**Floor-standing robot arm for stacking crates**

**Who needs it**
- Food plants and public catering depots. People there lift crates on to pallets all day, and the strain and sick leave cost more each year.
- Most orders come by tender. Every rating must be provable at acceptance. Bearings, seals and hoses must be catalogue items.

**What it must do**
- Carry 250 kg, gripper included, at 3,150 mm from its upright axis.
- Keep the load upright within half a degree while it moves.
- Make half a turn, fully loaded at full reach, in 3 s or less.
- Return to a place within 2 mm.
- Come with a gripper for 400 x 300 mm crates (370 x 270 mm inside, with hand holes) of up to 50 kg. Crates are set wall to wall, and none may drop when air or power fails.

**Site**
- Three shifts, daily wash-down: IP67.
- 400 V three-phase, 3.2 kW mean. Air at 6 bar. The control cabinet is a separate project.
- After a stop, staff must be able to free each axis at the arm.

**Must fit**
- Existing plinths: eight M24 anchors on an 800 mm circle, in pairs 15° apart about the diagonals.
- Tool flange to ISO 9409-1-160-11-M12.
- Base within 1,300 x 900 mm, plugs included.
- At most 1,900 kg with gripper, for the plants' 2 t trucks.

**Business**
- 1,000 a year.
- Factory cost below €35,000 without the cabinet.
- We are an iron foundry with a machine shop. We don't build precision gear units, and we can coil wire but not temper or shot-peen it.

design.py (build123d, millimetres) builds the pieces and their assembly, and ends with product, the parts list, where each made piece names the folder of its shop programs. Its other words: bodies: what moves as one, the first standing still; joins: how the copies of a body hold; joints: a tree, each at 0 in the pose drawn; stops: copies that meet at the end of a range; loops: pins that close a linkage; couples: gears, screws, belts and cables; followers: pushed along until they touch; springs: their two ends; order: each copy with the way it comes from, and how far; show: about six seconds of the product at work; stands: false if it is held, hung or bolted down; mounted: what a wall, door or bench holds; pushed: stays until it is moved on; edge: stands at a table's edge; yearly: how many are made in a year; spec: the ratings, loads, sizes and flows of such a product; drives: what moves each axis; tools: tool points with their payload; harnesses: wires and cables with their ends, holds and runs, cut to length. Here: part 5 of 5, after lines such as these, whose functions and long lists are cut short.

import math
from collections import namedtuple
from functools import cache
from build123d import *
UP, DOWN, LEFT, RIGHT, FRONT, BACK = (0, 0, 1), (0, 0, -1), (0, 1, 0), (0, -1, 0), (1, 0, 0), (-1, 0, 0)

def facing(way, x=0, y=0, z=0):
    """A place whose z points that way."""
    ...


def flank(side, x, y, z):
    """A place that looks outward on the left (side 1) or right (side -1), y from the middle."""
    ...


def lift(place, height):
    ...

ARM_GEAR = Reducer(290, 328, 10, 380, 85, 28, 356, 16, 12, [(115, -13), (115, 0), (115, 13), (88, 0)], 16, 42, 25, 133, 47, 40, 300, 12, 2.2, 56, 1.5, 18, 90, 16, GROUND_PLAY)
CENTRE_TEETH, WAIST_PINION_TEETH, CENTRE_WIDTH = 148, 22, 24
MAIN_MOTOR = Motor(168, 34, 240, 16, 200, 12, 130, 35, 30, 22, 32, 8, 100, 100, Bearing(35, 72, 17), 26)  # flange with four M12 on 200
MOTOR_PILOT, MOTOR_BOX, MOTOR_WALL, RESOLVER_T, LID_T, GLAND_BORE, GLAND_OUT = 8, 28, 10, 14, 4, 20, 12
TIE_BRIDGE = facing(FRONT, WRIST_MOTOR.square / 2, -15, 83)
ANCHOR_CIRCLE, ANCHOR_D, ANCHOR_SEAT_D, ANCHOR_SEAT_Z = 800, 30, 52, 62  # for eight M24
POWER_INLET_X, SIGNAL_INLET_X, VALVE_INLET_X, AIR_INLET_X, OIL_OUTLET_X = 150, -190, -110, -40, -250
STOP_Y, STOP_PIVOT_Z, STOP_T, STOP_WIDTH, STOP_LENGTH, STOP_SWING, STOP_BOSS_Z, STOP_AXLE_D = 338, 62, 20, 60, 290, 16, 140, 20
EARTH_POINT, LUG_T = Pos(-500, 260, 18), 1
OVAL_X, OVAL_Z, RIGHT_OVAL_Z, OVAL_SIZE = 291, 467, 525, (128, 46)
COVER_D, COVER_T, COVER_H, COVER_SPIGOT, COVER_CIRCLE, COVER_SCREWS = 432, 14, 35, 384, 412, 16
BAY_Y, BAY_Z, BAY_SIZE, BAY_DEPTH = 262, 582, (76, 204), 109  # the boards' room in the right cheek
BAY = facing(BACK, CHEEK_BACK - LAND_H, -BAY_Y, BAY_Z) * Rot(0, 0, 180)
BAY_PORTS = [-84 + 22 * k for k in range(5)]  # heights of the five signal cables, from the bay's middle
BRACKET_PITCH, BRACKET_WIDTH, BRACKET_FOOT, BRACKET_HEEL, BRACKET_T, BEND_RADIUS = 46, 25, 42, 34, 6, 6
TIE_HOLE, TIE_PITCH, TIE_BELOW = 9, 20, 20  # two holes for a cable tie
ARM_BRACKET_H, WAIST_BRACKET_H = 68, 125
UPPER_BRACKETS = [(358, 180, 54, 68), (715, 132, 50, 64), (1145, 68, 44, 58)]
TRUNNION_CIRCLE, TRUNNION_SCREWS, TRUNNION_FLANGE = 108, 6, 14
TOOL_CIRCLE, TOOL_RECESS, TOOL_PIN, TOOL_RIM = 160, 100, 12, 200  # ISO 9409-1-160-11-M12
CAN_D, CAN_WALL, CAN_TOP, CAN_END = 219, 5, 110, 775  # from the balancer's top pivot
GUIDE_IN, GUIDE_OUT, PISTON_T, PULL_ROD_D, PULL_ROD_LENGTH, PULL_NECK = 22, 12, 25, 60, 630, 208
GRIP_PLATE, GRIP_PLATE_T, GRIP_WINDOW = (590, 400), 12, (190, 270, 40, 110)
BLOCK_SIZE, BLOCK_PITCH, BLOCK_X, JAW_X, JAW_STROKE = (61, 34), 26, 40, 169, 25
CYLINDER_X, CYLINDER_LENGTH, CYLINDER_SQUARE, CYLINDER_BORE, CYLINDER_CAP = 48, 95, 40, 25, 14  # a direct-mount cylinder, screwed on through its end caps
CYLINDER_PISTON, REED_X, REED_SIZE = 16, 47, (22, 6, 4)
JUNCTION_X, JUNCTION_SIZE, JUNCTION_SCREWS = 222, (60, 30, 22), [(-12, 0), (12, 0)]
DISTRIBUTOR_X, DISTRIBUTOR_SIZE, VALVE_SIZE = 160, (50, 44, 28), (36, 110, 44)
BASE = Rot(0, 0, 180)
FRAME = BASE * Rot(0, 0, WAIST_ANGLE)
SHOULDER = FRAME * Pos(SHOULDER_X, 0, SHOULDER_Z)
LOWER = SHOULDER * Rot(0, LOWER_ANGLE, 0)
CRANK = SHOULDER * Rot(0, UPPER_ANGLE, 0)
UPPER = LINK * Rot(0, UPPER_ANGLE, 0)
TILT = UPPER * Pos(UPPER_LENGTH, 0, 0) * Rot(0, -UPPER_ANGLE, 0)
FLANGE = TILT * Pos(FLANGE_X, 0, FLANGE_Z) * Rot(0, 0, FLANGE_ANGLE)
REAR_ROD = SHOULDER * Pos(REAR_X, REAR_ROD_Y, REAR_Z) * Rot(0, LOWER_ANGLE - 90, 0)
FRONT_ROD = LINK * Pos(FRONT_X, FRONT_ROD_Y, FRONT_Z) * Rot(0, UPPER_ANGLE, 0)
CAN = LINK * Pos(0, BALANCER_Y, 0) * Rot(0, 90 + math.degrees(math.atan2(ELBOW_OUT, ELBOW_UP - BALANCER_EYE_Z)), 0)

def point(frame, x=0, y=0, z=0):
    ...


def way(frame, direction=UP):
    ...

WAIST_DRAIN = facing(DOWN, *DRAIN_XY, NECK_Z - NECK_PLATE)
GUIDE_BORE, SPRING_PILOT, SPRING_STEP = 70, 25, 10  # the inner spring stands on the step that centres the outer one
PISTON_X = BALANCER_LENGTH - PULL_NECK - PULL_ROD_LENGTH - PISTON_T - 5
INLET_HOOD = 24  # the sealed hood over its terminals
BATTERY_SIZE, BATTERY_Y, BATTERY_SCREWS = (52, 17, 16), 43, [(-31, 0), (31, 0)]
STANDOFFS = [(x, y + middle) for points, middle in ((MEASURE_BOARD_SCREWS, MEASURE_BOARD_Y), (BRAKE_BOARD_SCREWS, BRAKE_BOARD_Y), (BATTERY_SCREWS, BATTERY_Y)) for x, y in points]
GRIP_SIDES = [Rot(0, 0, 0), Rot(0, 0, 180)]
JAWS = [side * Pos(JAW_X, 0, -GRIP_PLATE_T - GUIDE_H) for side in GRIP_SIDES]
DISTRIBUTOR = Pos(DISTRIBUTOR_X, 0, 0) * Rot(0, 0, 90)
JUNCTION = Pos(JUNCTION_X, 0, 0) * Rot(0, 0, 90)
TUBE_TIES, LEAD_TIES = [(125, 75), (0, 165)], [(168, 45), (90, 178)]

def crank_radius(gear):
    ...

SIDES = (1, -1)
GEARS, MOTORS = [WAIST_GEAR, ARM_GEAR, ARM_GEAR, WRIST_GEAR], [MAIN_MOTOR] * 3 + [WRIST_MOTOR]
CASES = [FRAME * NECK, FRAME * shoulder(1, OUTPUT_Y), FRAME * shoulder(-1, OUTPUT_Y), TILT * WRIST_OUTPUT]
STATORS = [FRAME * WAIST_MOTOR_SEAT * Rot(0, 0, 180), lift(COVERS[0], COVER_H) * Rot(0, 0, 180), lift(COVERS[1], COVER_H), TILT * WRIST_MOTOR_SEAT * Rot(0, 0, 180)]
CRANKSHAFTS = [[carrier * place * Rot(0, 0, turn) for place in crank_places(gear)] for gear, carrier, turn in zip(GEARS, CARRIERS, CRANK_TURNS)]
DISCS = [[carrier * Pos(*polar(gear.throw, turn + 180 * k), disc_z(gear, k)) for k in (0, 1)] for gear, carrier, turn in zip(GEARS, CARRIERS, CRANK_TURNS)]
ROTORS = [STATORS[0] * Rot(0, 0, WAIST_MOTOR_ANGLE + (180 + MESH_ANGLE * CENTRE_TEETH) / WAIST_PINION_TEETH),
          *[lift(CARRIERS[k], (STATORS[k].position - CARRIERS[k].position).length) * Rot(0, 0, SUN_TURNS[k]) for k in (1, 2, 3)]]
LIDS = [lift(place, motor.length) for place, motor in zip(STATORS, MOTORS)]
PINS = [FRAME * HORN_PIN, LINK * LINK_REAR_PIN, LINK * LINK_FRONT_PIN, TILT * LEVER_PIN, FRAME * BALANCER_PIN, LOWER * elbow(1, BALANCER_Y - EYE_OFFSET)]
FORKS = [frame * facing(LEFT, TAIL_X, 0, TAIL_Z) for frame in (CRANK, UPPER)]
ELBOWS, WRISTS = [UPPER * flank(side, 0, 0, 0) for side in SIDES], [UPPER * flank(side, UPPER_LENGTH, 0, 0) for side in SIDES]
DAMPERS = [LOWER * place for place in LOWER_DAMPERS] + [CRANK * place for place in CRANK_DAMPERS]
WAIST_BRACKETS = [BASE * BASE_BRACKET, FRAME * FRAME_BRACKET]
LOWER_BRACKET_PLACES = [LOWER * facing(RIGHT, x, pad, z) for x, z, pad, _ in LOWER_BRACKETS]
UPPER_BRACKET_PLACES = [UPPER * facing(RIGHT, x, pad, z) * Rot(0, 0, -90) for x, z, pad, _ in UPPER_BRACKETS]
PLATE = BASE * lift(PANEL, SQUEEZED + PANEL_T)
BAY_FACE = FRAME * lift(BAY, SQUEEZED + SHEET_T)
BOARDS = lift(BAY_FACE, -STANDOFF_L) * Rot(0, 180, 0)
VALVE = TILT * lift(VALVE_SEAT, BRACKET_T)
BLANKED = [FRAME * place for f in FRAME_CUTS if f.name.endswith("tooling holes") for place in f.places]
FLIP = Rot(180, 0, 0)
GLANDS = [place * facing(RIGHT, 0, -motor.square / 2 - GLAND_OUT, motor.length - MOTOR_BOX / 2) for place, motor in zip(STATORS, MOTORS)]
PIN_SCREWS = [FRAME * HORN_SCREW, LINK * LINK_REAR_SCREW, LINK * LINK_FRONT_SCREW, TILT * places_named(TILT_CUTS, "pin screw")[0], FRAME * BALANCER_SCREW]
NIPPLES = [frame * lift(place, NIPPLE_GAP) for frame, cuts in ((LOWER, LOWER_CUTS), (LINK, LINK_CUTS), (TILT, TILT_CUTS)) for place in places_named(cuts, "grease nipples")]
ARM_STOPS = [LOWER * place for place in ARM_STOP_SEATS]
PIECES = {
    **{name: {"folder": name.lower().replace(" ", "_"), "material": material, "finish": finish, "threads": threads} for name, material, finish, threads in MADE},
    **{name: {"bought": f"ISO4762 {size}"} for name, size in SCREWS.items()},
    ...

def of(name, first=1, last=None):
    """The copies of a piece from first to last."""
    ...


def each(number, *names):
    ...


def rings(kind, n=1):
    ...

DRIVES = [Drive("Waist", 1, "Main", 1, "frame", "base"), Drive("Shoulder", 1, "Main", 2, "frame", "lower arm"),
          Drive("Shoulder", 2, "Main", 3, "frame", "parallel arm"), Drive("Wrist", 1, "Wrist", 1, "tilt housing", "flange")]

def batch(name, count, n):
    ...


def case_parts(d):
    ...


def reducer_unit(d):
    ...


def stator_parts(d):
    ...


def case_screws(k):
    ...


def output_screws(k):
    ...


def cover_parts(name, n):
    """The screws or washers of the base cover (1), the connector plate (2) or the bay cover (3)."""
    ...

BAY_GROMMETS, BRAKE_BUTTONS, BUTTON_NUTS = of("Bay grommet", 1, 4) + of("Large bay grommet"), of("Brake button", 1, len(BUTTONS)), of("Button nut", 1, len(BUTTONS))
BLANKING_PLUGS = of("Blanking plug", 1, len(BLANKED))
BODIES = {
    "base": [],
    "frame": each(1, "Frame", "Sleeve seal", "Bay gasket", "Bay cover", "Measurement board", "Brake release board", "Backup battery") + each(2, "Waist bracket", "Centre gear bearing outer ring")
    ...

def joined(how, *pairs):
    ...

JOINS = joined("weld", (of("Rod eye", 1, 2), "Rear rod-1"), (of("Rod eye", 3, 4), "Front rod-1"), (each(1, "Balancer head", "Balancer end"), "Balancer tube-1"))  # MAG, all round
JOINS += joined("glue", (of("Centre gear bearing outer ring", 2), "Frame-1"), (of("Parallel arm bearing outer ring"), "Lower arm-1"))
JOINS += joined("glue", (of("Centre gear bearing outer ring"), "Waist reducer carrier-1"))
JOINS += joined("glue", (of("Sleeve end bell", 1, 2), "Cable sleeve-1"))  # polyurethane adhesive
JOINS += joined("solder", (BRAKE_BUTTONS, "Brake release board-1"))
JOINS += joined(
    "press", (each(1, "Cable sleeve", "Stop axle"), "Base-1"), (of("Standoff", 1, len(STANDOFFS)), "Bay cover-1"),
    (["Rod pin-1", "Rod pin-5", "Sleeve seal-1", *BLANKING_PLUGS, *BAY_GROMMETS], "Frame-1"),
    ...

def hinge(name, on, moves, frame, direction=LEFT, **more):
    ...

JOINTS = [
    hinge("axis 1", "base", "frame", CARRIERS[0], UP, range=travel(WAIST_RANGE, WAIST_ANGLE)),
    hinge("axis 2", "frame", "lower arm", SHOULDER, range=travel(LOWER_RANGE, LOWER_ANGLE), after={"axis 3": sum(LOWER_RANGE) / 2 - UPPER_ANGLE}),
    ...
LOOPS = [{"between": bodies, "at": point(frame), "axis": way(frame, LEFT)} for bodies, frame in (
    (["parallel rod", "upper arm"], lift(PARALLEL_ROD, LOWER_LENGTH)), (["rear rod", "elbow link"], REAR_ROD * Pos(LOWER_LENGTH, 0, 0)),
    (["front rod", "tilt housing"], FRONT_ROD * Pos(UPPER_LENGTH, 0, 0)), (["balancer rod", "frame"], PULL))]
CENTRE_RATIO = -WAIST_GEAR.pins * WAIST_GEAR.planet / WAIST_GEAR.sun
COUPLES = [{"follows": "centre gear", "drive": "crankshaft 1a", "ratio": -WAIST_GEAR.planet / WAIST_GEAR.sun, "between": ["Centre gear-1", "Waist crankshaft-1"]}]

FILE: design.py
# Each drive train: rotor, pinion, three crankshafts, two cycloidal discs, pin ring.
for k, (d, gear) in enumerate(zip(DRIVES, GEARS)):
    axis, rotor, direction = f"axis {k + 1}", f"rotor {k + 1}", DOWN if k == 2 else UP
    pinion_copy, rotor_copy, pin_copy, cranks = f"{d.gear} pinion-{d.n}", f"{d.motor} motor rotor-{d.m}", f"{d.motor} pinion pin-{d.m}", batch(f"{d.gear} crankshaft", 3, d.n)
    BODIES[d.case_body] += case_parts(d) + stator_parts(d) + case_screws(k) + of(f"{d.gear} O-ring", d.n) + batch(f"{d.motor} motor screw", 4, d.m) + batch("Lid screw", 4, k + 1)
    BODIES[d.case_body] += each(d.m, f"{d.motor} motor O-ring", f"{d.motor} lid O-ring", f"{d.motor} motor lid", f"{d.motor} gland insert")
    BODIES[d.carrier_body] += of(f"{d.gear} reducer carrier", d.n) + output_screws(k)
    if gear is ARM_GEAR:
        BODIES[d.carrier_body] += each(d.n, "Shoulder end cap", "Inner hub O-ring", "Outer hub O-ring") + batch("Shoulder output washer", 12, d.n)
        JOINS += joined("press", (of(f"{d.gear} end cap", d.n), f"{d.gear} reducer carrier-{d.n}"))
    BODIES[rotor] = [rotor_copy, pinion_copy, pin_copy]
    JOINS += joined("press", ([pinion_copy, rotor_copy], pin_copy), (of(f"{d.motor} gland insert", d.m), f"{d.motor} motor housing-{d.m}")) + joined("glue", ([pinion_copy], rotor_copy))
    JOINTS.append(hinge(rotor, d.case_body, rotor, ROTORS[k], direction))
    ratio = 1 + gear.pins * gear.planet / gear.sun if k else (1 - CENTRE_RATIO) * CENTRE_TEETH / WAIST_PINION_TEETH
    COUPLES.append({"follows": rotor, "drive": axis, "ratio": ratio, "between": [pinion_copy, cranks[0] if k else "Centre gear-1"], "planet": True})
    for n, (copy, place) in enumerate(zip(cranks, CRANKSHAFTS[k]), 1):
        name = f"crankshaft {k + 1}{'abc'[n - 1]}"
        BODIES[name] = [copy]
        JOINTS.append(hinge(name, d.carrier_body, name, lift(place, gear.plate), direction))
        if k:  # the carrier turns
            COUPLES.append({"follows": name, "drive": axis, "ratio": -gear.pins, "between": [copy, f"{d.gear} reducer carrier-{d.n}"], "unit": True})
        elif n == 1:  # the pin ring turns
            COUPLES.insert(0, {"follows": name, "drive": axis, "ratio": gear.pins, "between": ["Waist cycloid disc A-1", "Waist reducer case-1"], "unit": True})
        else:
            COUPLES.append({"follows": name, "drive": "centre gear", "ratio": -gear.sun / gear.planet, "between": [copy, "Centre gear-1"]})
    orbits = sorted(end * (gear.pins if k else -gear.pins) for end in next(joint["range"] for joint in JOINTS if joint["name"] == axis))
    for letter, place in zip("AB", DISCS[k]):
        name, copy = f"cycloid disc {k + 1}{letter.lower()}", f"{d.gear} cycloid disc {letter}-{d.n}"
        BODIES[name] = [copy]
        JOINTS.append(hinge(name, f"crankshaft {k + 1}a", name, place * Pos(crank_radius(gear), 0, 0), direction, range=orbits))
        COUPLES.append({"follows": name, "drive": f"crankshaft {k + 1}a", "ratio": -1, "between": [copy, cranks[0]], "unit": True})


# ================================================================ order of assembly
def put(copies, frame=None, distance=80, direction=UP):
    """These copies come in along the frame's z, or along that direction of it."""
    step = {"put": [copies] if isinstance(copies, str) else copies}
    return {**step, "from": way(frame, direction), "travel": distance} if frame is not None else step


def led(copies, frame, *moves):
    return {**put(copies), "path": [way(frame, move) for move in moves]}


def group(name, *steps):
    return {"group": name, "steps": list(steps)}


def in_turn(frame, distance, *items):
    return [put(copies, frame, distance) for copies in items]


def fit_motor(k):
    d, place = DRIVES[k], STATORS[k]
    return [group(f"motor {k + 1}", put(stator_parts(d) + of(f"{d.motor} motor rotor", d.m)), put(f"{d.motor} motor O-ring-{d.m}", place, 60, DOWN),
                  put(f"{d.gear} pinion-{d.n}", place, 60, DOWN), put(f"{d.motor} pinion pin-{d.m}", ROTORS[k], 140, FRONT), put(f"{d.motor} gland insert-{d.m}", GLANDS[k], 20)),
            *in_turn(place, 300, f"@motor {k + 1}", batch(f"{d.motor} motor screw", 4, d.m))]


def fit_shoulder_drive(k):
    d = DRIVES[k]
    return [group(f"reducer {k + 1}", put(reducer_unit(d)), put(each(k, "Shoulder O-ring", "Shoulder end cap", "Inner hub O-ring", "Outer hub O-ring"), CASES[k], 100, DOWN)), *in_turn(CASES[k], 200, f"@reducer {k + 1}", case_screws(k)),
            *in_turn(CASES[k], 220, batch("Shoulder output washer", 12, k), output_screws(k)),
            group(f"cover {k}", put(f"Gearbox cover-{k}"), put(f"Cover O-ring-{k}", CASES[k], 30, DOWN)),
            *in_turn(CASES[k], 80, f"@cover {k}", batch("Gearbox cover screw", COVER_SCREWS, k), of("Oil plug", 3 * k, 3 * k + 2)), *fit_motor(k)]


def fit_fork(n):
    return [put(f"Fork pin-{n}", FORKS[n - 1], 170), *in_turn(FORKS[n - 1] * FLIP, 80, f"Fork bush-{n}", f"Fork screw-{n}")]


def close_eyes(*numbers):
    return [step for n in numbers for step in in_turn(PINS[n - 1], 45, rings("Eye", n), f"Eye nut-{n}", f"Eye cap-{n}", f"Cap plug-{n}")]


def fit_pins(*numbers):
    return [step for n in numbers for step in (*in_turn(PINS[n - 1], 80, f"Rod pin-{n}", f"Thrust washer-{n}"), put(f"Pin screw-{n}", PIN_SCREWS[n - 1], 50))]


def fit_nipples(*numbers):
    return [put(f"Grease nipple-{n}", NIPPLES[n - 1], 20) for n in numbers]


def fit_gasket(name, n, frame):
    return [group(name.lower(), put(f"{name}-1"), put(cover_parts("Gasket washer", n), frame, 10)), put(f"@{name.lower()}", frame, 40)]


def fit_jaw(n):
    side, below, screws = FLANGE * JAWS[n - 1], FLANGE * FLIP, batch("Rail screw", 6, n)
    slid = {copy: way(side, (BLOCK_X, 0, 0)) for copy in batch("Guide block", 2, n)}
    return [*[put(each(k, "Guide rail", "Guide block"), below, 40) for k in (2 * n - 1, 2 * n)], {**put(screws[1::3], below, 60), "aside": slid},
            *in_turn(below, 60, screws[::3] + screws[2::3], each(n, "Cylinder body", "Cylinder rod"), batch("Cylinder screw", 2, n)),
            put(f"Jaw lug-{n}", side, 40, FRONT), *in_turn(below, 120, f"Gripper jaw-{n}", batch("Block screw", 8, n) + batch("Lug screw", 2, n))]


def into_upper_arm(n):
    """A bracket goes up through the channel at the elbow and along the tube."""
    stations = [(x, z) for x, z, _, _ in UPPER_BRACKETS[n - 1::-1]] + [(235, 190), (235, 15), (520, -70)]
    return led(f"Upper arm bracket-{n}", UPPER, (0, ARM_BRACKET_H / 2 - UPPER_BRACKETS[n - 1][2], 0), *[(b[0] - a[0], 0, b[1] - a[1]) for a, b in zip(stations, stations[1:])])


OUT_OF_ROOT = [(0, 0, -460), (200, 0, 0), (300, 0, 300)]
ALONG_CAN, AGAINST_CAN = CAN * facing(FRONT), CAN * facing(BACK)
ORDER = [
    put("Base-1"), group("sleeve", put("Cable sleeve-1"), put("Sleeve O-ring-1", BASE, 50, DOWN)), put("Drain fitting-1", BASE, 220, DOWN),
    *in_turn(BASE, 300, "@sleeve", "Stop pin-1", "Earth screw-1", "Waist bracket-1", of("Waist bracket screw", 1, 2)), put("Stop axle-1", BASE, 100, LEFT),
    group("waist", put("Frame-1"), *[put(copy, place, 20) for copy, place in zip(BLANKING_PLUGS, BLANKED)],
          # Both bearings are pressed on to the centre gear on the bench; it is then meshed with the three crankshafts in plain sight.
          group("reducer 1", put(reducer_unit(DRIVES[0])), put("Waist O-ring-1", BASE), put("Drain O-ring-1", BASE, 20, DOWN),
                group("centre gear", put("Centre gear-1"), put(rings("Centre gear", 1), BASE, 40, DOWN), put(rings("Centre gear", 2), BASE, 40)), put("@centre gear", BASE)),
          *in_turn(BASE * FLIP, 200, "@reducer 1", case_screws(0))),
    put("@waist", BASE, 300), *in_turn(BASE * FLIP, 260, output_screws(0), "Sleeve end bell-2"), *in_turn(BASE, 40, "Sleeve seal-1", "Sleeve end bell-1", of("Oil plug", 1, 2), "Waist bracket-2", of("Waist bracket screw", 3, 4)),
    *fit_pins(1, 5), *fit_motor(0),
    group("arms", put("Lower arm-1"), *fit_nipples(1, 2), *[step for n, place in enumerate(ARM_STOPS, 1) for step in in_turn(place, 40, f"Arm damper-{n}", batch("Arm damper screw", 2, n))],
          *in_turn(CASES[2], 60, rings("Parallel arm"), "Parallel arm-1"),
          *[step for n, place in enumerate(DAMPERS, 1) for step in in_turn(place, 50, f"Damper-{n}", f"Damper screw-{n}")]),
    put("@arms", SHOULDER * Rot(0, 30, 0), 600), *fit_shoulder_drive(1), *fit_shoulder_drive(2),
    put("Upper arm-1", UPPER, 400), *in_turn(ELBOWS[1], 310, "Elbow shaft-1", "Shaft seal-1", rings("Ear")), *in_turn(ELBOWS[0], 80, "Elbow spacer-1", "Elbow seal-1", rings("Elbow"), "Elbow nut-1"),
    group("parallel rod", put("Parallel rod-1"), *in_turn(FORKS[0], 60, rings("Rod", 1), rings("Rod", 2), of("Retaining ring", 1, 2), ["Rod collar-1", "Rod collar-3"]), put(["Rod collar-2", "Rod collar-4"], FORKS[0], 60, DOWN)),
    put("@parallel rod", CRANK, 200, BACK), *fit_fork(1), *fit_fork(2),
    group("wrist", put("Tilt housing-1"), group("reducer 4", put(reducer_unit(DRIVES[3])), put("Wrist O-ring-1", TILT), put("Oil plug-9", TILT, 40, DOWN)),
          *in_turn(TILT * FLIP, 100, "@reducer 4", case_screws(3), "Turning disc-1", output_screws(3), "Tool dowel-1"), *fit_pins(4), *fit_nipples(4, 5),
          put(of("Wrist oil plug", 1, 3), TILT, 40), *fit_motor(3), *in_turn(VALVE, 60, "Valve plate-1", of("Valve plate screw", 1, 2), "Gripper valve-1", of("Valve screw", 1, 2))),
    put("@wrist", TILT, 200, DOWN), put("Wrist shaft-1", WRISTS[0], 260), put("Wrist spacer-1", WRISTS[1]),
    *[step for n, place in enumerate(WRISTS, 1) for step in in_turn(place, 80, f"Wrist pivot seal-{n}", rings("Wrist", n), f"Wrist nut-{n}", f"Wrist cap-{n}")],
    group("front rod", put("Front rod-1"), put("Rod eye-3", FRONT_ROD, 40, BACK), put("Rod eye-4", FRONT_ROD, 40, FRONT)), put("@front rod", PINS[3]), *close_eyes(4),
    group("link", put("Elbow link-1"), *fit_pins(2, 3), *fit_nipples(3), *in_turn(ELBOWS[0], 60, rings("Link hub"), "Link seal-1")),
    *in_turn(ELBOWS[1], 170, "Link spacer-1", "Ear seal-1", "@link", rings("Link"), "Link nut-1", "Link cap-1"), *close_eyes(3),
    group("rear rod", put("Rear rod-1"), put("Rod eye-1", REAR_ROD, 40, BACK), put("Rod eye-2", REAR_ROD, 40, FRONT)), put("@rear rod", PINS[0]), *close_eyes(1, 2),
    *in_turn(PINS[5], 60, "Balancer trunnion-1", of("Trunnion screw", 1, TRUNNION_SCREWS), "Thrust washer-6"),
    # The springs are compressed in a press, and the head is welded on behind the piston.
    group("balancer", put("Balancer tube-1"), *in_turn(ALONG_CAN, 80, "Balancer end-1", "Guide bush-1"), *in_turn(AGAINST_CAN, 700, "Outer spring-1", "Inner spring-1"),
          group("piston", put("Pull rod-1"), *in_turn(AGAINST_CAN, 80, "Balancer piston-1", "Piston screw-1"), {**put("Piston guide ring-1"), "in_place": "wound"}), put("@piston", AGAINST_CAN, 1000),
          *in_turn(ALONG_CAN, 300, "Rod wiper seal-1", "Eye stud-1", "Balancer eye-1"), put("Balancer head-1", AGAINST_CAN, 40)),
    # Two jacking screws in its head hold it at length until both eyes are closed, and a crane holds each link until its pins are in.
    put("@balancer", PINS[5], 100), *close_eyes(5, 6), *[led(f"Balancer plug-{n}", CAN, (-16, 0, 0), (0, 0, -side * 250)) for n, side in enumerate(SIDES, 1)],
    group("gripper", put("Gripper plate-1"), *in_turn(FLANGE, 50, "Centring ring-1", "Air distributor-1", of("Distributor screw", 1, 2), "Sensor junction-1", of("Junction screw", 1, 2)),
          *fit_jaw(1), *fit_jaw(2), *in_turn(FLANGE * FLIP, 160, of("Crate guide", 1, 2), of("Crate guide screw", 1, 8))),
    *in_turn(FLANGE * FLIP, 60, "@gripper", of("Tool screw", 1, 6)),
    group("connector plate", put("Connector plate-1"), *in_turn(PLATE, 40, each(1, "Power socket", "Signal socket", "Valve socket", "Air inlet", "Oil drain coupling"), of("Socket screw", 1, 4))),
    *fit_gasket("Connector gasket", 2, PLATE), *in_turn(PLATE, 60, "@connector plate", cover_parts("Cover screw", 2)), put(BAY_GROMMETS, BAY_FACE, 140),
    # The arms' brackets are tied to the harness on the bench. They go in with it, and a wire through one screw hole draws each on to its pad.
    led("Lower arm bracket-2", LOWER, (0, -45, 0), (28, 0, -570), *OUT_OF_ROOT), led("Lower arm bracket-1", LOWER, (0, -34, 0), *OUT_OF_ROOT), put(of("Lower bracket screw", 1, 4), LOWER, 40, LEFT),
    *[into_upper_arm(n) for n in (3, 2, 1)], put(of("Upper bracket screw", 1, 6), UPPER, 40, LEFT),
    group("boards", put("Bay cover-1"), *in_turn(BAY_FACE, 30, of("Standoff", 1, len(STANDOFFS)), BRAKE_BUTTONS),
          *in_turn(BOARDS, 30, BUTTON_NUTS, each(1, "Measurement board", "Brake release board", "Backup battery"), of("Board screw", 1, len(STANDOFFS)))),
    *fit_gasket("Bay gasket", 3, BAY_FACE), *in_turn(BAY_FACE, 60, "@boards", cover_parts("Cover screw", 3)),
    *fit_gasket("Base cover gasket", 1, BASE), *in_turn(BASE, 30, "Base cover-1", cover_parts("Cover screw", 1)),
    *[step for k, d in enumerate(DRIVES) for step in in_turn(LIDS[k], 14, f"{d.motor} lid O-ring-{d.m}", f"{d.motor} motor lid-{d.m}", batch("Lid screw", 4, k + 1))],
]


# ================================================================ wiring
# Rails, all from the controller's cabinet, which fuses each of them and whose emergency stop drops the drives' contactors and the brake rail:
#   400 V three-phase from four drive modules, 17 A to each main motor and 5 A to the wrist motor, 2.5 times that for a second: power socket, four wires a motor
#   protective earth: power socket, to the base's earth screw and to each motor's housing
#   24 V, 2.5 A, switched, for the four brakes: signal socket, measurement board, diodes of the brake release board, motor signal cables
#   24 V, 0.9 A, for the measurement board and, behind their enabling button, the brake buttons: signal socket
#   24 V, 0.1 A, from two controller outputs, for the gripper's valve, and one input for the jaws' reed switches in series: valve socket; air at 6 bar: air inlet
#   3.6 V from the backup battery, for the revolution counters
# Resolvers and thermistors reach the measurement board by the motor signal cables; it reports to the cabinet by RS-485.
def port(copy, by, place, direction=UP, **more):
    return {"on": copy, "by": by, "at": point(place), "out": way(place, direction), "row": way(place, FRONT), **more}


def hold(place, direction=FRONT, **how):
    return {"at": point(place), "along": way(place, direction), **how}


def tied(copy, place, height, bundle):
    return hold(place * Pos(BRACKET_FOOT - bundle / 2, 0, height - TIE_BELOW), LEFT, tie=copy)


def via(frame, *points):
    return [point(frame, *p) for p in points]


def bundled(*steps, cover="ties"):
    return {"via": list(steps), "cover": cover}


def hose(size, colour, start, end):
    return {"kind": f"{colour} PU hose {size}x{size - 2}", "d": size, "from": start, "to": end}


COLOURS = ["white", "brown", "green", "yellow", "grey", "pink", "blue", "red", "black", "violet"]
PHASES = [("U", "brown"), ("V", "black"), ("W", "grey"), ("PE", "green-yellow")]
CABINET_NETS = [("+24V", 0.9), ("GND", 1.7), ("BUS_A", 0.05), ("BUS_B", 0.05), ("BRAKES", 2.5), ("GND", 1.7), ("PTC0", 0.01), ("PTC4", 0.01)]
LINK_NETS = [("BRAKE1", 0.7), ("BRAKE2", 0.7), ("BRAKE3", 0.7), ("BRAKE4", 0.4), ("+24V", 0.7), ("BRAKES", 2.5), ("GND", 0.7)]
TRUNK_D, ARM_BUNDLE_D = 28, 18
ENDS = {
    "power": port("Power socket-1", "screw", PLATE * Pos(POWER_INLET_X, 0, -INLET_HOOD), DOWN, pitch=6),
    "signal": port("Signal socket-1", "solder", PLATE * Pos(SIGNAL_INLET_X, 0, -12), DOWN, pitch=2),
    "valve socket": port("Valve socket-1", "solder", PLATE * Pos(VALVE_INLET_X, 0, -12), DOWN, pitch=3),
    "air": port("Air inlet-1", "fitting", PLATE * Pos(AIR_INLET_X, 0, -12), DOWN),
    "coil": port("Gripper valve-1", "M8 5", VALVE * Pos(-6, -22, VALVE_SIZE[2] + 24)),
    "pressure": port("Gripper valve-1", "fitting", VALVE * Pos(-6, 20, VALVE_SIZE[2])),
    **{f"J{n}": {"board": "Measurement board-1", "ref": f"J{n}", "keyed": "each cable comes through the grommet opposite its socket"} for n in range(1, 6)},
}
HOLDS = {
    "base": tied("Waist bracket-1", WAIST_BRACKETS[0], WAIST_BRACKET_H, TRUNK_D),
    "frame": tied("Waist bracket-2", WAIST_BRACKETS[1], WAIST_BRACKET_H, TRUNK_D),
    **{f"lower {n}": tied(f"Lower arm bracket-{n}", place, WAIST_BRACKET_H, ARM_BUNDLE_D) for n, place in enumerate(LOWER_BRACKET_PLACES, 1)},
    **{f"upper {n}": tied(f"Upper arm bracket-{n}", place, ARM_BRACKET_H, ARM_BUNDLE_D) for n, place in enumerate(UPPER_BRACKET_PLACES, 1)},
    "wrist": hold(STATORS[3] * TIE_BRIDGE * Pos(0, 0, 6 + ARM_BUNDLE_D / 2), LEFT, tie="Wrist motor housing-1"),
    "fork 1": hold(FRAME * Pos(240, 115, 525), LEFT),
    "fork 2": hold(FRAME * Pos(285, 170, 485), LEFT),
    "fork 3": hold(FRAME * Pos(270, -360, RIGHT_OVAL_Z), LEFT),
}
PORTS = [via(FRAME * BAY, (0, z, 10 - BAY_DEPTH), (0, z, -30 - BAY_DEPTH)) for z in BAY_PORTS]
RUNS = [
    bundled("power", 239, "base"), ["signal", 286, "base"], ["valve socket", 210, "base"], ["air", 167, "base"],
    # Through the waist the leads lie loose, so that each twists over the whole free length; they are tied with axis 1 at its zero.
    ["base", 1020, *via(BASE, (-230, 0, 70), (-70, 0, 65), (0, 0, 170), (0, 0, 490)), "frame"],
    bundled("frame", 760, *via(FRAME, (250, 0, 640)), *via(LOWER, (70, 0, 60)), "lower 1"),
    bundled("lower 1", 580, "lower 2"),
    bundled("lower 2", 830, *via(LOWER, (20, 0, 1140), (50, 0, 1280)), *via(UPPER, (200, 0, 140)), "upper 1"),
    bundled("upper 1", 370, "upper 2", 445, "upper 3"),
    bundled("upper 3", 515, *via(UPPER, (1340, 0, 66)), *via(TILT, (80, 15, -70), (130, 20, -100)), "wrist"),
    bundled("wrist", 295, *via(TILT, (184, 65, 30), (215, 135, 42)), "gland 4", cover="white sleeve"),
    ["wrist", 350, *via(TILT, (200, 85, 55), (290, 95, 160)), "coil"],
    ["wrist", 340, *via(TILT, (195, 80, 45), (280, 70, 115)), "pressure"],
    bundled("frame", 180, "fork 1", cover="braid"), bundled("frame", 260, "fork 2", cover="braid"), bundled("frame", 455, *via(FRAME, (280, -150, 535)), "fork 3", cover="braid"),
    ["J1", 515, *PORTS[0], *via(FRAME, (220, -190, 498)), "fork 1"], ["J2", 600, *PORTS[1], *via(FRAME, (240, -190, 512)), "fork 2"], ["J3", 300, *PORTS[2], *via(FRAME, (235, -275, 532)), "fork 3"],
    ["J4", 550, *PORTS[3], *via(FRAME, (210, -215, 560), (150, -165, 545), (50, -80, 545)), "frame"], ["frame", 490, *via(FRAME, (225, -90, 570), (225, -200, 582)), *PORTS[4][::-1], "J5"],
    bundled("fork 1", 710, *via(FRAME, (150, 170, 495), (40, 165, 470), (-5, 230, 470), (-45, 315, 520), (-120, 335, 640)), "gland 1", cover="white sleeve"),
    bundled("fork 2", 590, *via(FRAME, (OVAL_X, 320, OVAL_Z), (296, 510, 540)), "gland 2", cover="white sleeve"),
    bundled("fork 3", 360, *via(FRAME, (290, -520, 575)), "gland 3", cover="white sleeve"),
]
CABLES = [
    {"kind": "8x0.5 screened robot cable, twisted pairs", "from": "signal", "to": "J5", "cores": [[net, str(n), str(n), COLOURS[n - 1], amps] for n, (net, amps) in enumerate(CABINET_NETS, 1)]},
    {"kind": "5x0.25 robot cable", "from": "valve socket", "to": "coil", "cores": [[net, str(n), str(n), COLOURS[n - 1], 0.1] for n, net in enumerate(("GRIP", "RELEASE", "GRIP_0V", "SENSE_24V", "GRIPPED"), 1)]},
    hose(8, "blue", "air", "pressure"),
]
MOTOR_WIRES = []  # single and fine-stranded, for the twist in the waist; their plugs pass the gland pole by pole
for k, (d, motor, place) in enumerate(zip(DRIVES, MOTORS, STATORS), 1):
    housing, level = f"{d.motor} motor housing-{d.m}", lift(place, motor.length - MOTOR_BOX / 2)
    plug_kind, amps = ("Powerpole 2x2", 17) if motor is MAIN_MOTOR else ("Mini-Fit 2x2", 5)
    for name, by, x, plug_room in (("winding", plug_kind, -7, 47 if motor is MAIN_MOTOR else 42), ("feedback", "Micro-Fit 2x5", 10, 38)):
        ENDS[f"{name} {k}"] = port(housing, by, level * Pos(x, motor.square / 2 - MOTOR_WALL - 22, 0), RIGHT, fitted_in_place=by.startswith("Powerpole"))
        RUNS.append([f"gland {k}", motor.square + GLAND_OUT / 2 - plug_room, f"{name} {k}"])
    HOLDS[f"gland {k}"] = hold(level * Pos(0, -(motor.square + GLAND_OUT) / 2, 0), LEFT, by=f"{d.motor} gland insert-{d.m}")
    signals = f"EXC GND MID SIN{k} COS{k} BRAKE{k} GND MID PTC{k - 1} PTC{k}".split()
    cores = [[f"{net}{k}", str(4 * k - 4 + n), str(n), colour, amps * (net != "PE")] for n, (net, colour) in enumerate(PHASES, 1)]
    if motor is MAIN_MOTOR:
        MOTOR_WIRES += [[net, f"power.{a}", f"winding {k}.{b}", f"6 mm2 {colour} flex 600 V", load] for net, a, b, colour, load in cores]
    else:
        CABLES.append({"kind": "4x0.75 screened robot cable 600 V", "from": "power", "to": f"winding {k}", "cores": cores})
    CABLES.append({"kind": "10x0.25 screened robot cable, twisted pairs", "from": f"J{k}", "to": f"feedback {k}",
                   "cores": [[net, str(n), str(n), COLOURS[n - 1], 0.7 if n in (6, 7) else 0.02] for n, net in enumerate(signals, 1)]})

# Two hoses hang in a long loop from the valve to the gripper, and wind round the wrist as it turns.
MANIFOLD = FLANGE * DISTRIBUTOR
HOSE_ENDS = {"valve": port("Gripper valve-1", "fitting", VALVE * facing(LEFT, 6, VALVE_SIZE[1] / 2, 30), pitch=12),
             "gripper": port("Air distributor-1", "fitting", lift(MANIFOLD, DISTRIBUTOR_SIZE[2]), pitch=12)}

def cylinder_tube(n, side):
    """From the distributor, in an arc through a window of the plate, to one end of a cylinder."""
    frame, x = FLANGE * GRIP_SIDES[n - 1], CYLINDER_CAP / 2 if side > 0 else CYLINDER_LENGTH - CYLINDER_CAP / 2
    y = side if n == 1 else -side
    (x0, y0), (x1, y1) = TUBE_TIES
    holds = {"under": hold(frame * Pos(x0, y0 * y, -GRIP_PLATE_T - 2.5), tie="Gripper plate-1")}
    lead = [290, *via(frame, (175, 65 * y, 35))]
    if n == 2:
        holds["over"] = hold(frame * Pos(x1, y1 * y, 2.5), tie="Gripper plate-1")
        lead = [240, *via(frame, (-120, 125 * y, 8)), "over", 460, *via(frame, (150, 120 * y, 35))]
    ends = {"distributor": port("Air distributor-1", "fitting", MANIFOLD * facing((side, 0, 0), side * DISTRIBUTOR_SIZE[0] / 2, 12 * (2 * n - 3), 18)),
            "cylinder": port(f"Cylinder body-{n}", "fitting", frame * flank(y, CYLINDER_X + x, CYLINDER_SQUARE / 2, -GRIP_PLATE_T - CYLINDER_SQUARE / 2))}
    return {"name": f"Cylinder {n} {'opening' if side > 0 else 'closing'} tube", "after": "@gripper", "ends": ends, "holds": holds, "cables": [hose(4, "green", "distributor", "cylinder")],
            "runs": [["distributor", *lead, *via(frame, (235, y0 * y, 45), (240, y0 * y, -5), (185, y0 * y, -17)), "under", 110 if side > 0 else 125, *via(frame, (90, 60 * y, -25)), "cylinder"]]}


def switch_lead(n):
    """From a cylinder's reed switch, up through a window of the plate, to the junction."""
    frame, (x0, y0), (x1, y1) = FLANGE * GRIP_SIDES[n - 1], *LEAD_TIES
    holds, lead = {"under": hold(frame * Pos(x0, -y0, -GRIP_PLATE_T - 2.5), tie="Gripper plate-1")}, [215, *via(frame, (215, -95, -12), (240, -125, 12))]
    if n == 2:
        holds |= {name: hold(frame * Pos(x, -y1, 2.5), tie="Gripper plate-1") for name, x in (("near", x1), ("far", -x1))}
        lead = [275, *via(frame, (215, -70, -8), (205, -150, 10)), "near", 2 * x1 + 4, "far", 225, *via(frame, (-200, -155, 10))]
    ends = {"switch": port(f"Cylinder body-{n}", "lead", frame * facing(FRONT, CYLINDER_X + REED_X + REED_SIZE[0] / 2, -CYLINDER_SQUARE / 2 - 2.5, -GRIP_PLATE_T - 7), pitch=1.5),
            "junction": port("Sensor junction-1", "M8 3", FLANGE * JUNCTION * facing((2 * n - 3, 0, 0), (2 * n - 3) * JUNCTION_SIZE[0] / 2, 0, 12), keyed="either socket will do")}
    return {"name": f"Jaw switch {n}", "after": "@gripper", "ends": ends, "holds": holds, "runs": [["switch", 70, "under", *lead, "junction"]], "cables": [sensor_cable("switch", "junction")]}


def sensor_cable(start, end):
    return {"kind": "2x0.25 robot cable", "from": start, "to": end, "cores": [["SENSE_24V", "1", "1", "brown", 0.01], ["GRIPPED", "2", "2", "blue", 0.01]]}


SENSOR_ENDS = {"valve": port("Gripper valve-1", "M8 3", VALVE * facing(LEFT, 6, VALVE_SIZE[1] / 2, 12)), "gripper": port("Sensor junction-1", "M8 3", FLANGE * lift(JUNCTION, JUNCTION_SIZE[2]))}
LOOP_LENGTH = 1050  # hoses and sensor cable wind round the wrist together
HOSE_LOOP = [(365, -20, 0), (400, 60, -150), (330, 190, -190), (400, 150, -130), (420, -20, -120)]
HARNESSES = [
    {"name": "Robot harness", "after": "Upper arm bracket-1", "ends": ENDS, "holds": HOLDS, "runs": RUNS, "wires": MOTOR_WIRES, "cables": CABLES},
    {"name": "Earth lead", "after": "@connector plate", "runs": [["socket", 260, "base"]], "wires": [["PE", "socket.1", "base.1", "6 mm2 green-yellow"]],
     "ends": {"socket": port("Power socket-1", "screw", PLATE * Pos(POWER_INLET_X + 48, 11, -INLET_HOOD), DOWN), "base": port("Earth screw-1", "ring M6", BASE * EARTH_POINT, RIGHT, row=list(UP))}},
    {"name": "Brake link", "after": "Board screw-1", "ends": {"measure": {"board": "Measurement board-1", "ref": "J6"}, "buttons": {"board": "Brake release board-1", "ref": "J1"}},
     "runs": [["measure", 60, "buttons"]], "wires": [[net, f"measure.{n}", f"buttons.{n}", f"AWG22 {COLOURS[n - 1]}", amps] for n, (net, amps) in enumerate(LINK_NETS, 1)]},
    {"name": "Battery lead", "after": "Board screw-1", "runs": [["cell", 40, "board"]], "wires": [["VBAT", "cell.1", "board.1", "AWG26 red", 0.01], ["GND", "cell.2", "board.2", "AWG26 black", 0.01]],
     "ends": {"cell": port("Backup battery-1", "lead", BOARDS * Pos(19, BATTERY_Y, BATTERY_SIZE[2]), pitch=2), "board": {"board": "Measurement board-1", "ref": "J7"}}},
    {"name": "Gripper hoses", "after": "@gripper", "ends": HOSE_ENDS, "cables": [hose(6, "blue", "valve", "gripper")] * 2,
     "runs": [["valve", LOOP_LENGTH, *via(TILT, *HOSE_LOOP), "gripper"]]},
    *[cylinder_tube(n, side) for n in (1, 2) for side in SIDES],
    {"name": "Gripper sensor cable", "after": "@gripper", "ends": SENSOR_ENDS, "cables": [sensor_cable("valve", "gripper")], "runs": [["valve", LOOP_LENGTH, *via(TILT * Pos(20, 0, 0), *HOSE_LOOP), "gripper"]]},
    *[switch_lead(n) for n in (1, 2)],
    {"name": "Waist drain hose", "after": "@connector plate", "cables": [hose(10, "black", "gearbox", "coupling")],
     "ends": {"gearbox": port("Drain fitting-1", "fitting", BASE * lift(WAIST_DRAIN, 20)), "coupling": port("Oil drain coupling-1", "fitting", PLATE * Pos(OIL_OUTLET_X, 0, -12), DOWN)},
     "runs": [["gearbox", 625, *via(BASE, (-170, -85, 85), (-420, -165, 95)), "coupling"]]},
]

product = {
    "name": "IRB 660 four-axis palletizing robot arm with crate gripper",
    "yearly": 1000,
    "pieces": PIECES,
    "bodies": BODIES,
    "joins": JOINS,
    "joints": JOINTS,
    "loops": LOOPS,
    "couples": COUPLES,
    "followers": [{"joint": "stop pin", "between": ["Stop pin-1", "Frame-1"], "pushed": True}],
    "stops": [{"joint": f"jaw {n}", "at": at, "between": each(n, "Cylinder rod", "Cylinder body")} for n in (1, 2) for at in (-JAW_STROKE, 0)]
    + [{"joint": "stop pin", "at": at, "between": ["Stop pin-1", "Base-1"]} for at in (0, 2 * STOP_SWING)],
    # Both are seated between piston and end, and shorten with the stroke.
    "springs": [{"copy": copy, "from": ["balancer rod", point(CAN, PISTON_X + PISTON_T + step)], "to": ["balancer", point(CAN, CAN_END - GUIDE_IN - step)]}
                for copy, step in (("Outer spring-1", 0), ("Inner spring-1", SPRING_STEP))],
    # Motor torque x ratio x 0.85, or the reducer's rating where that is lower. With the payload, axis 3 holds up to 4400, and axis 2 up to 4800 beside its balancer.
    "drives": [{"joint": f"axis {k + 1}", "by": each(d.m, f"{d.motor} motor stator", f"{d.motor} motor rotor"), "rated": rated, "peak": 2.5 * rated, "speed": speed, "brake": True}
               for k, (d, rated, speed) in enumerate(zip(DRIVES, (4900, 5400, 5400, 650), (95, 95, 95, 240)))]
    + [{"joint": f"jaw {n}", "by": each(n, "Cylinder body", "Cylinder rod"), "rated": 240, "peak": 290, "speed": 200} for n in (1, 2)],
    "tools": [{"on": "Turning disc-1", "at": point(FLANGE), "payload_kg": 250}],
    "order": ORDER,
    "harnesses": HARNESSES,
    "show": [{"move": {"jaw 1": -JAW_STROKE, "jaw 2": -JAW_STROKE}, "seconds": 0.4}, {"move": {"jaw 1": 0, "jaw 2": 0}, "seconds": 0.4},
             {"move": {"axis 2": -40, "axis 3": -70}, "seconds": 1.2}, {"move": {"axis 1": -110, "axis 4": 110}, "seconds": 1.5},
             {"move": {"axis 2": 8, "axis 3": -40}, "seconds": 1}, {"move": {"jaw 1": -JAW_STROKE, "jaw 2": -JAW_STROKE}, "seconds": 0.4},
             {"move": {"axis 2": -25, "axis 3": -55}, "seconds": 0.7}, {"move": {"axis 1": 0, "axis 2": 0, "axis 3": 0, "axis 4": 0, "jaw 1": 0, "jaw 2": 0}, "seconds": 1.6}],
    "stands": False,
    "mounted": ["Base-1"],
    "edge": [-1, 0, 900],
    # The seals that come with sockets and buttons are not drawn; nor are oil and grease
    "spec": {"grams": 1665000, "volts": 400, "watts": 3200, "ip": 67, "mates": [["Base-1", f"PCD {ANCHOR_CIRCLE}"], ["Turning disc-1", f"PCD {TOOL_CIRCLE}"]]},  # 1650 kg and a gripper of 15
}
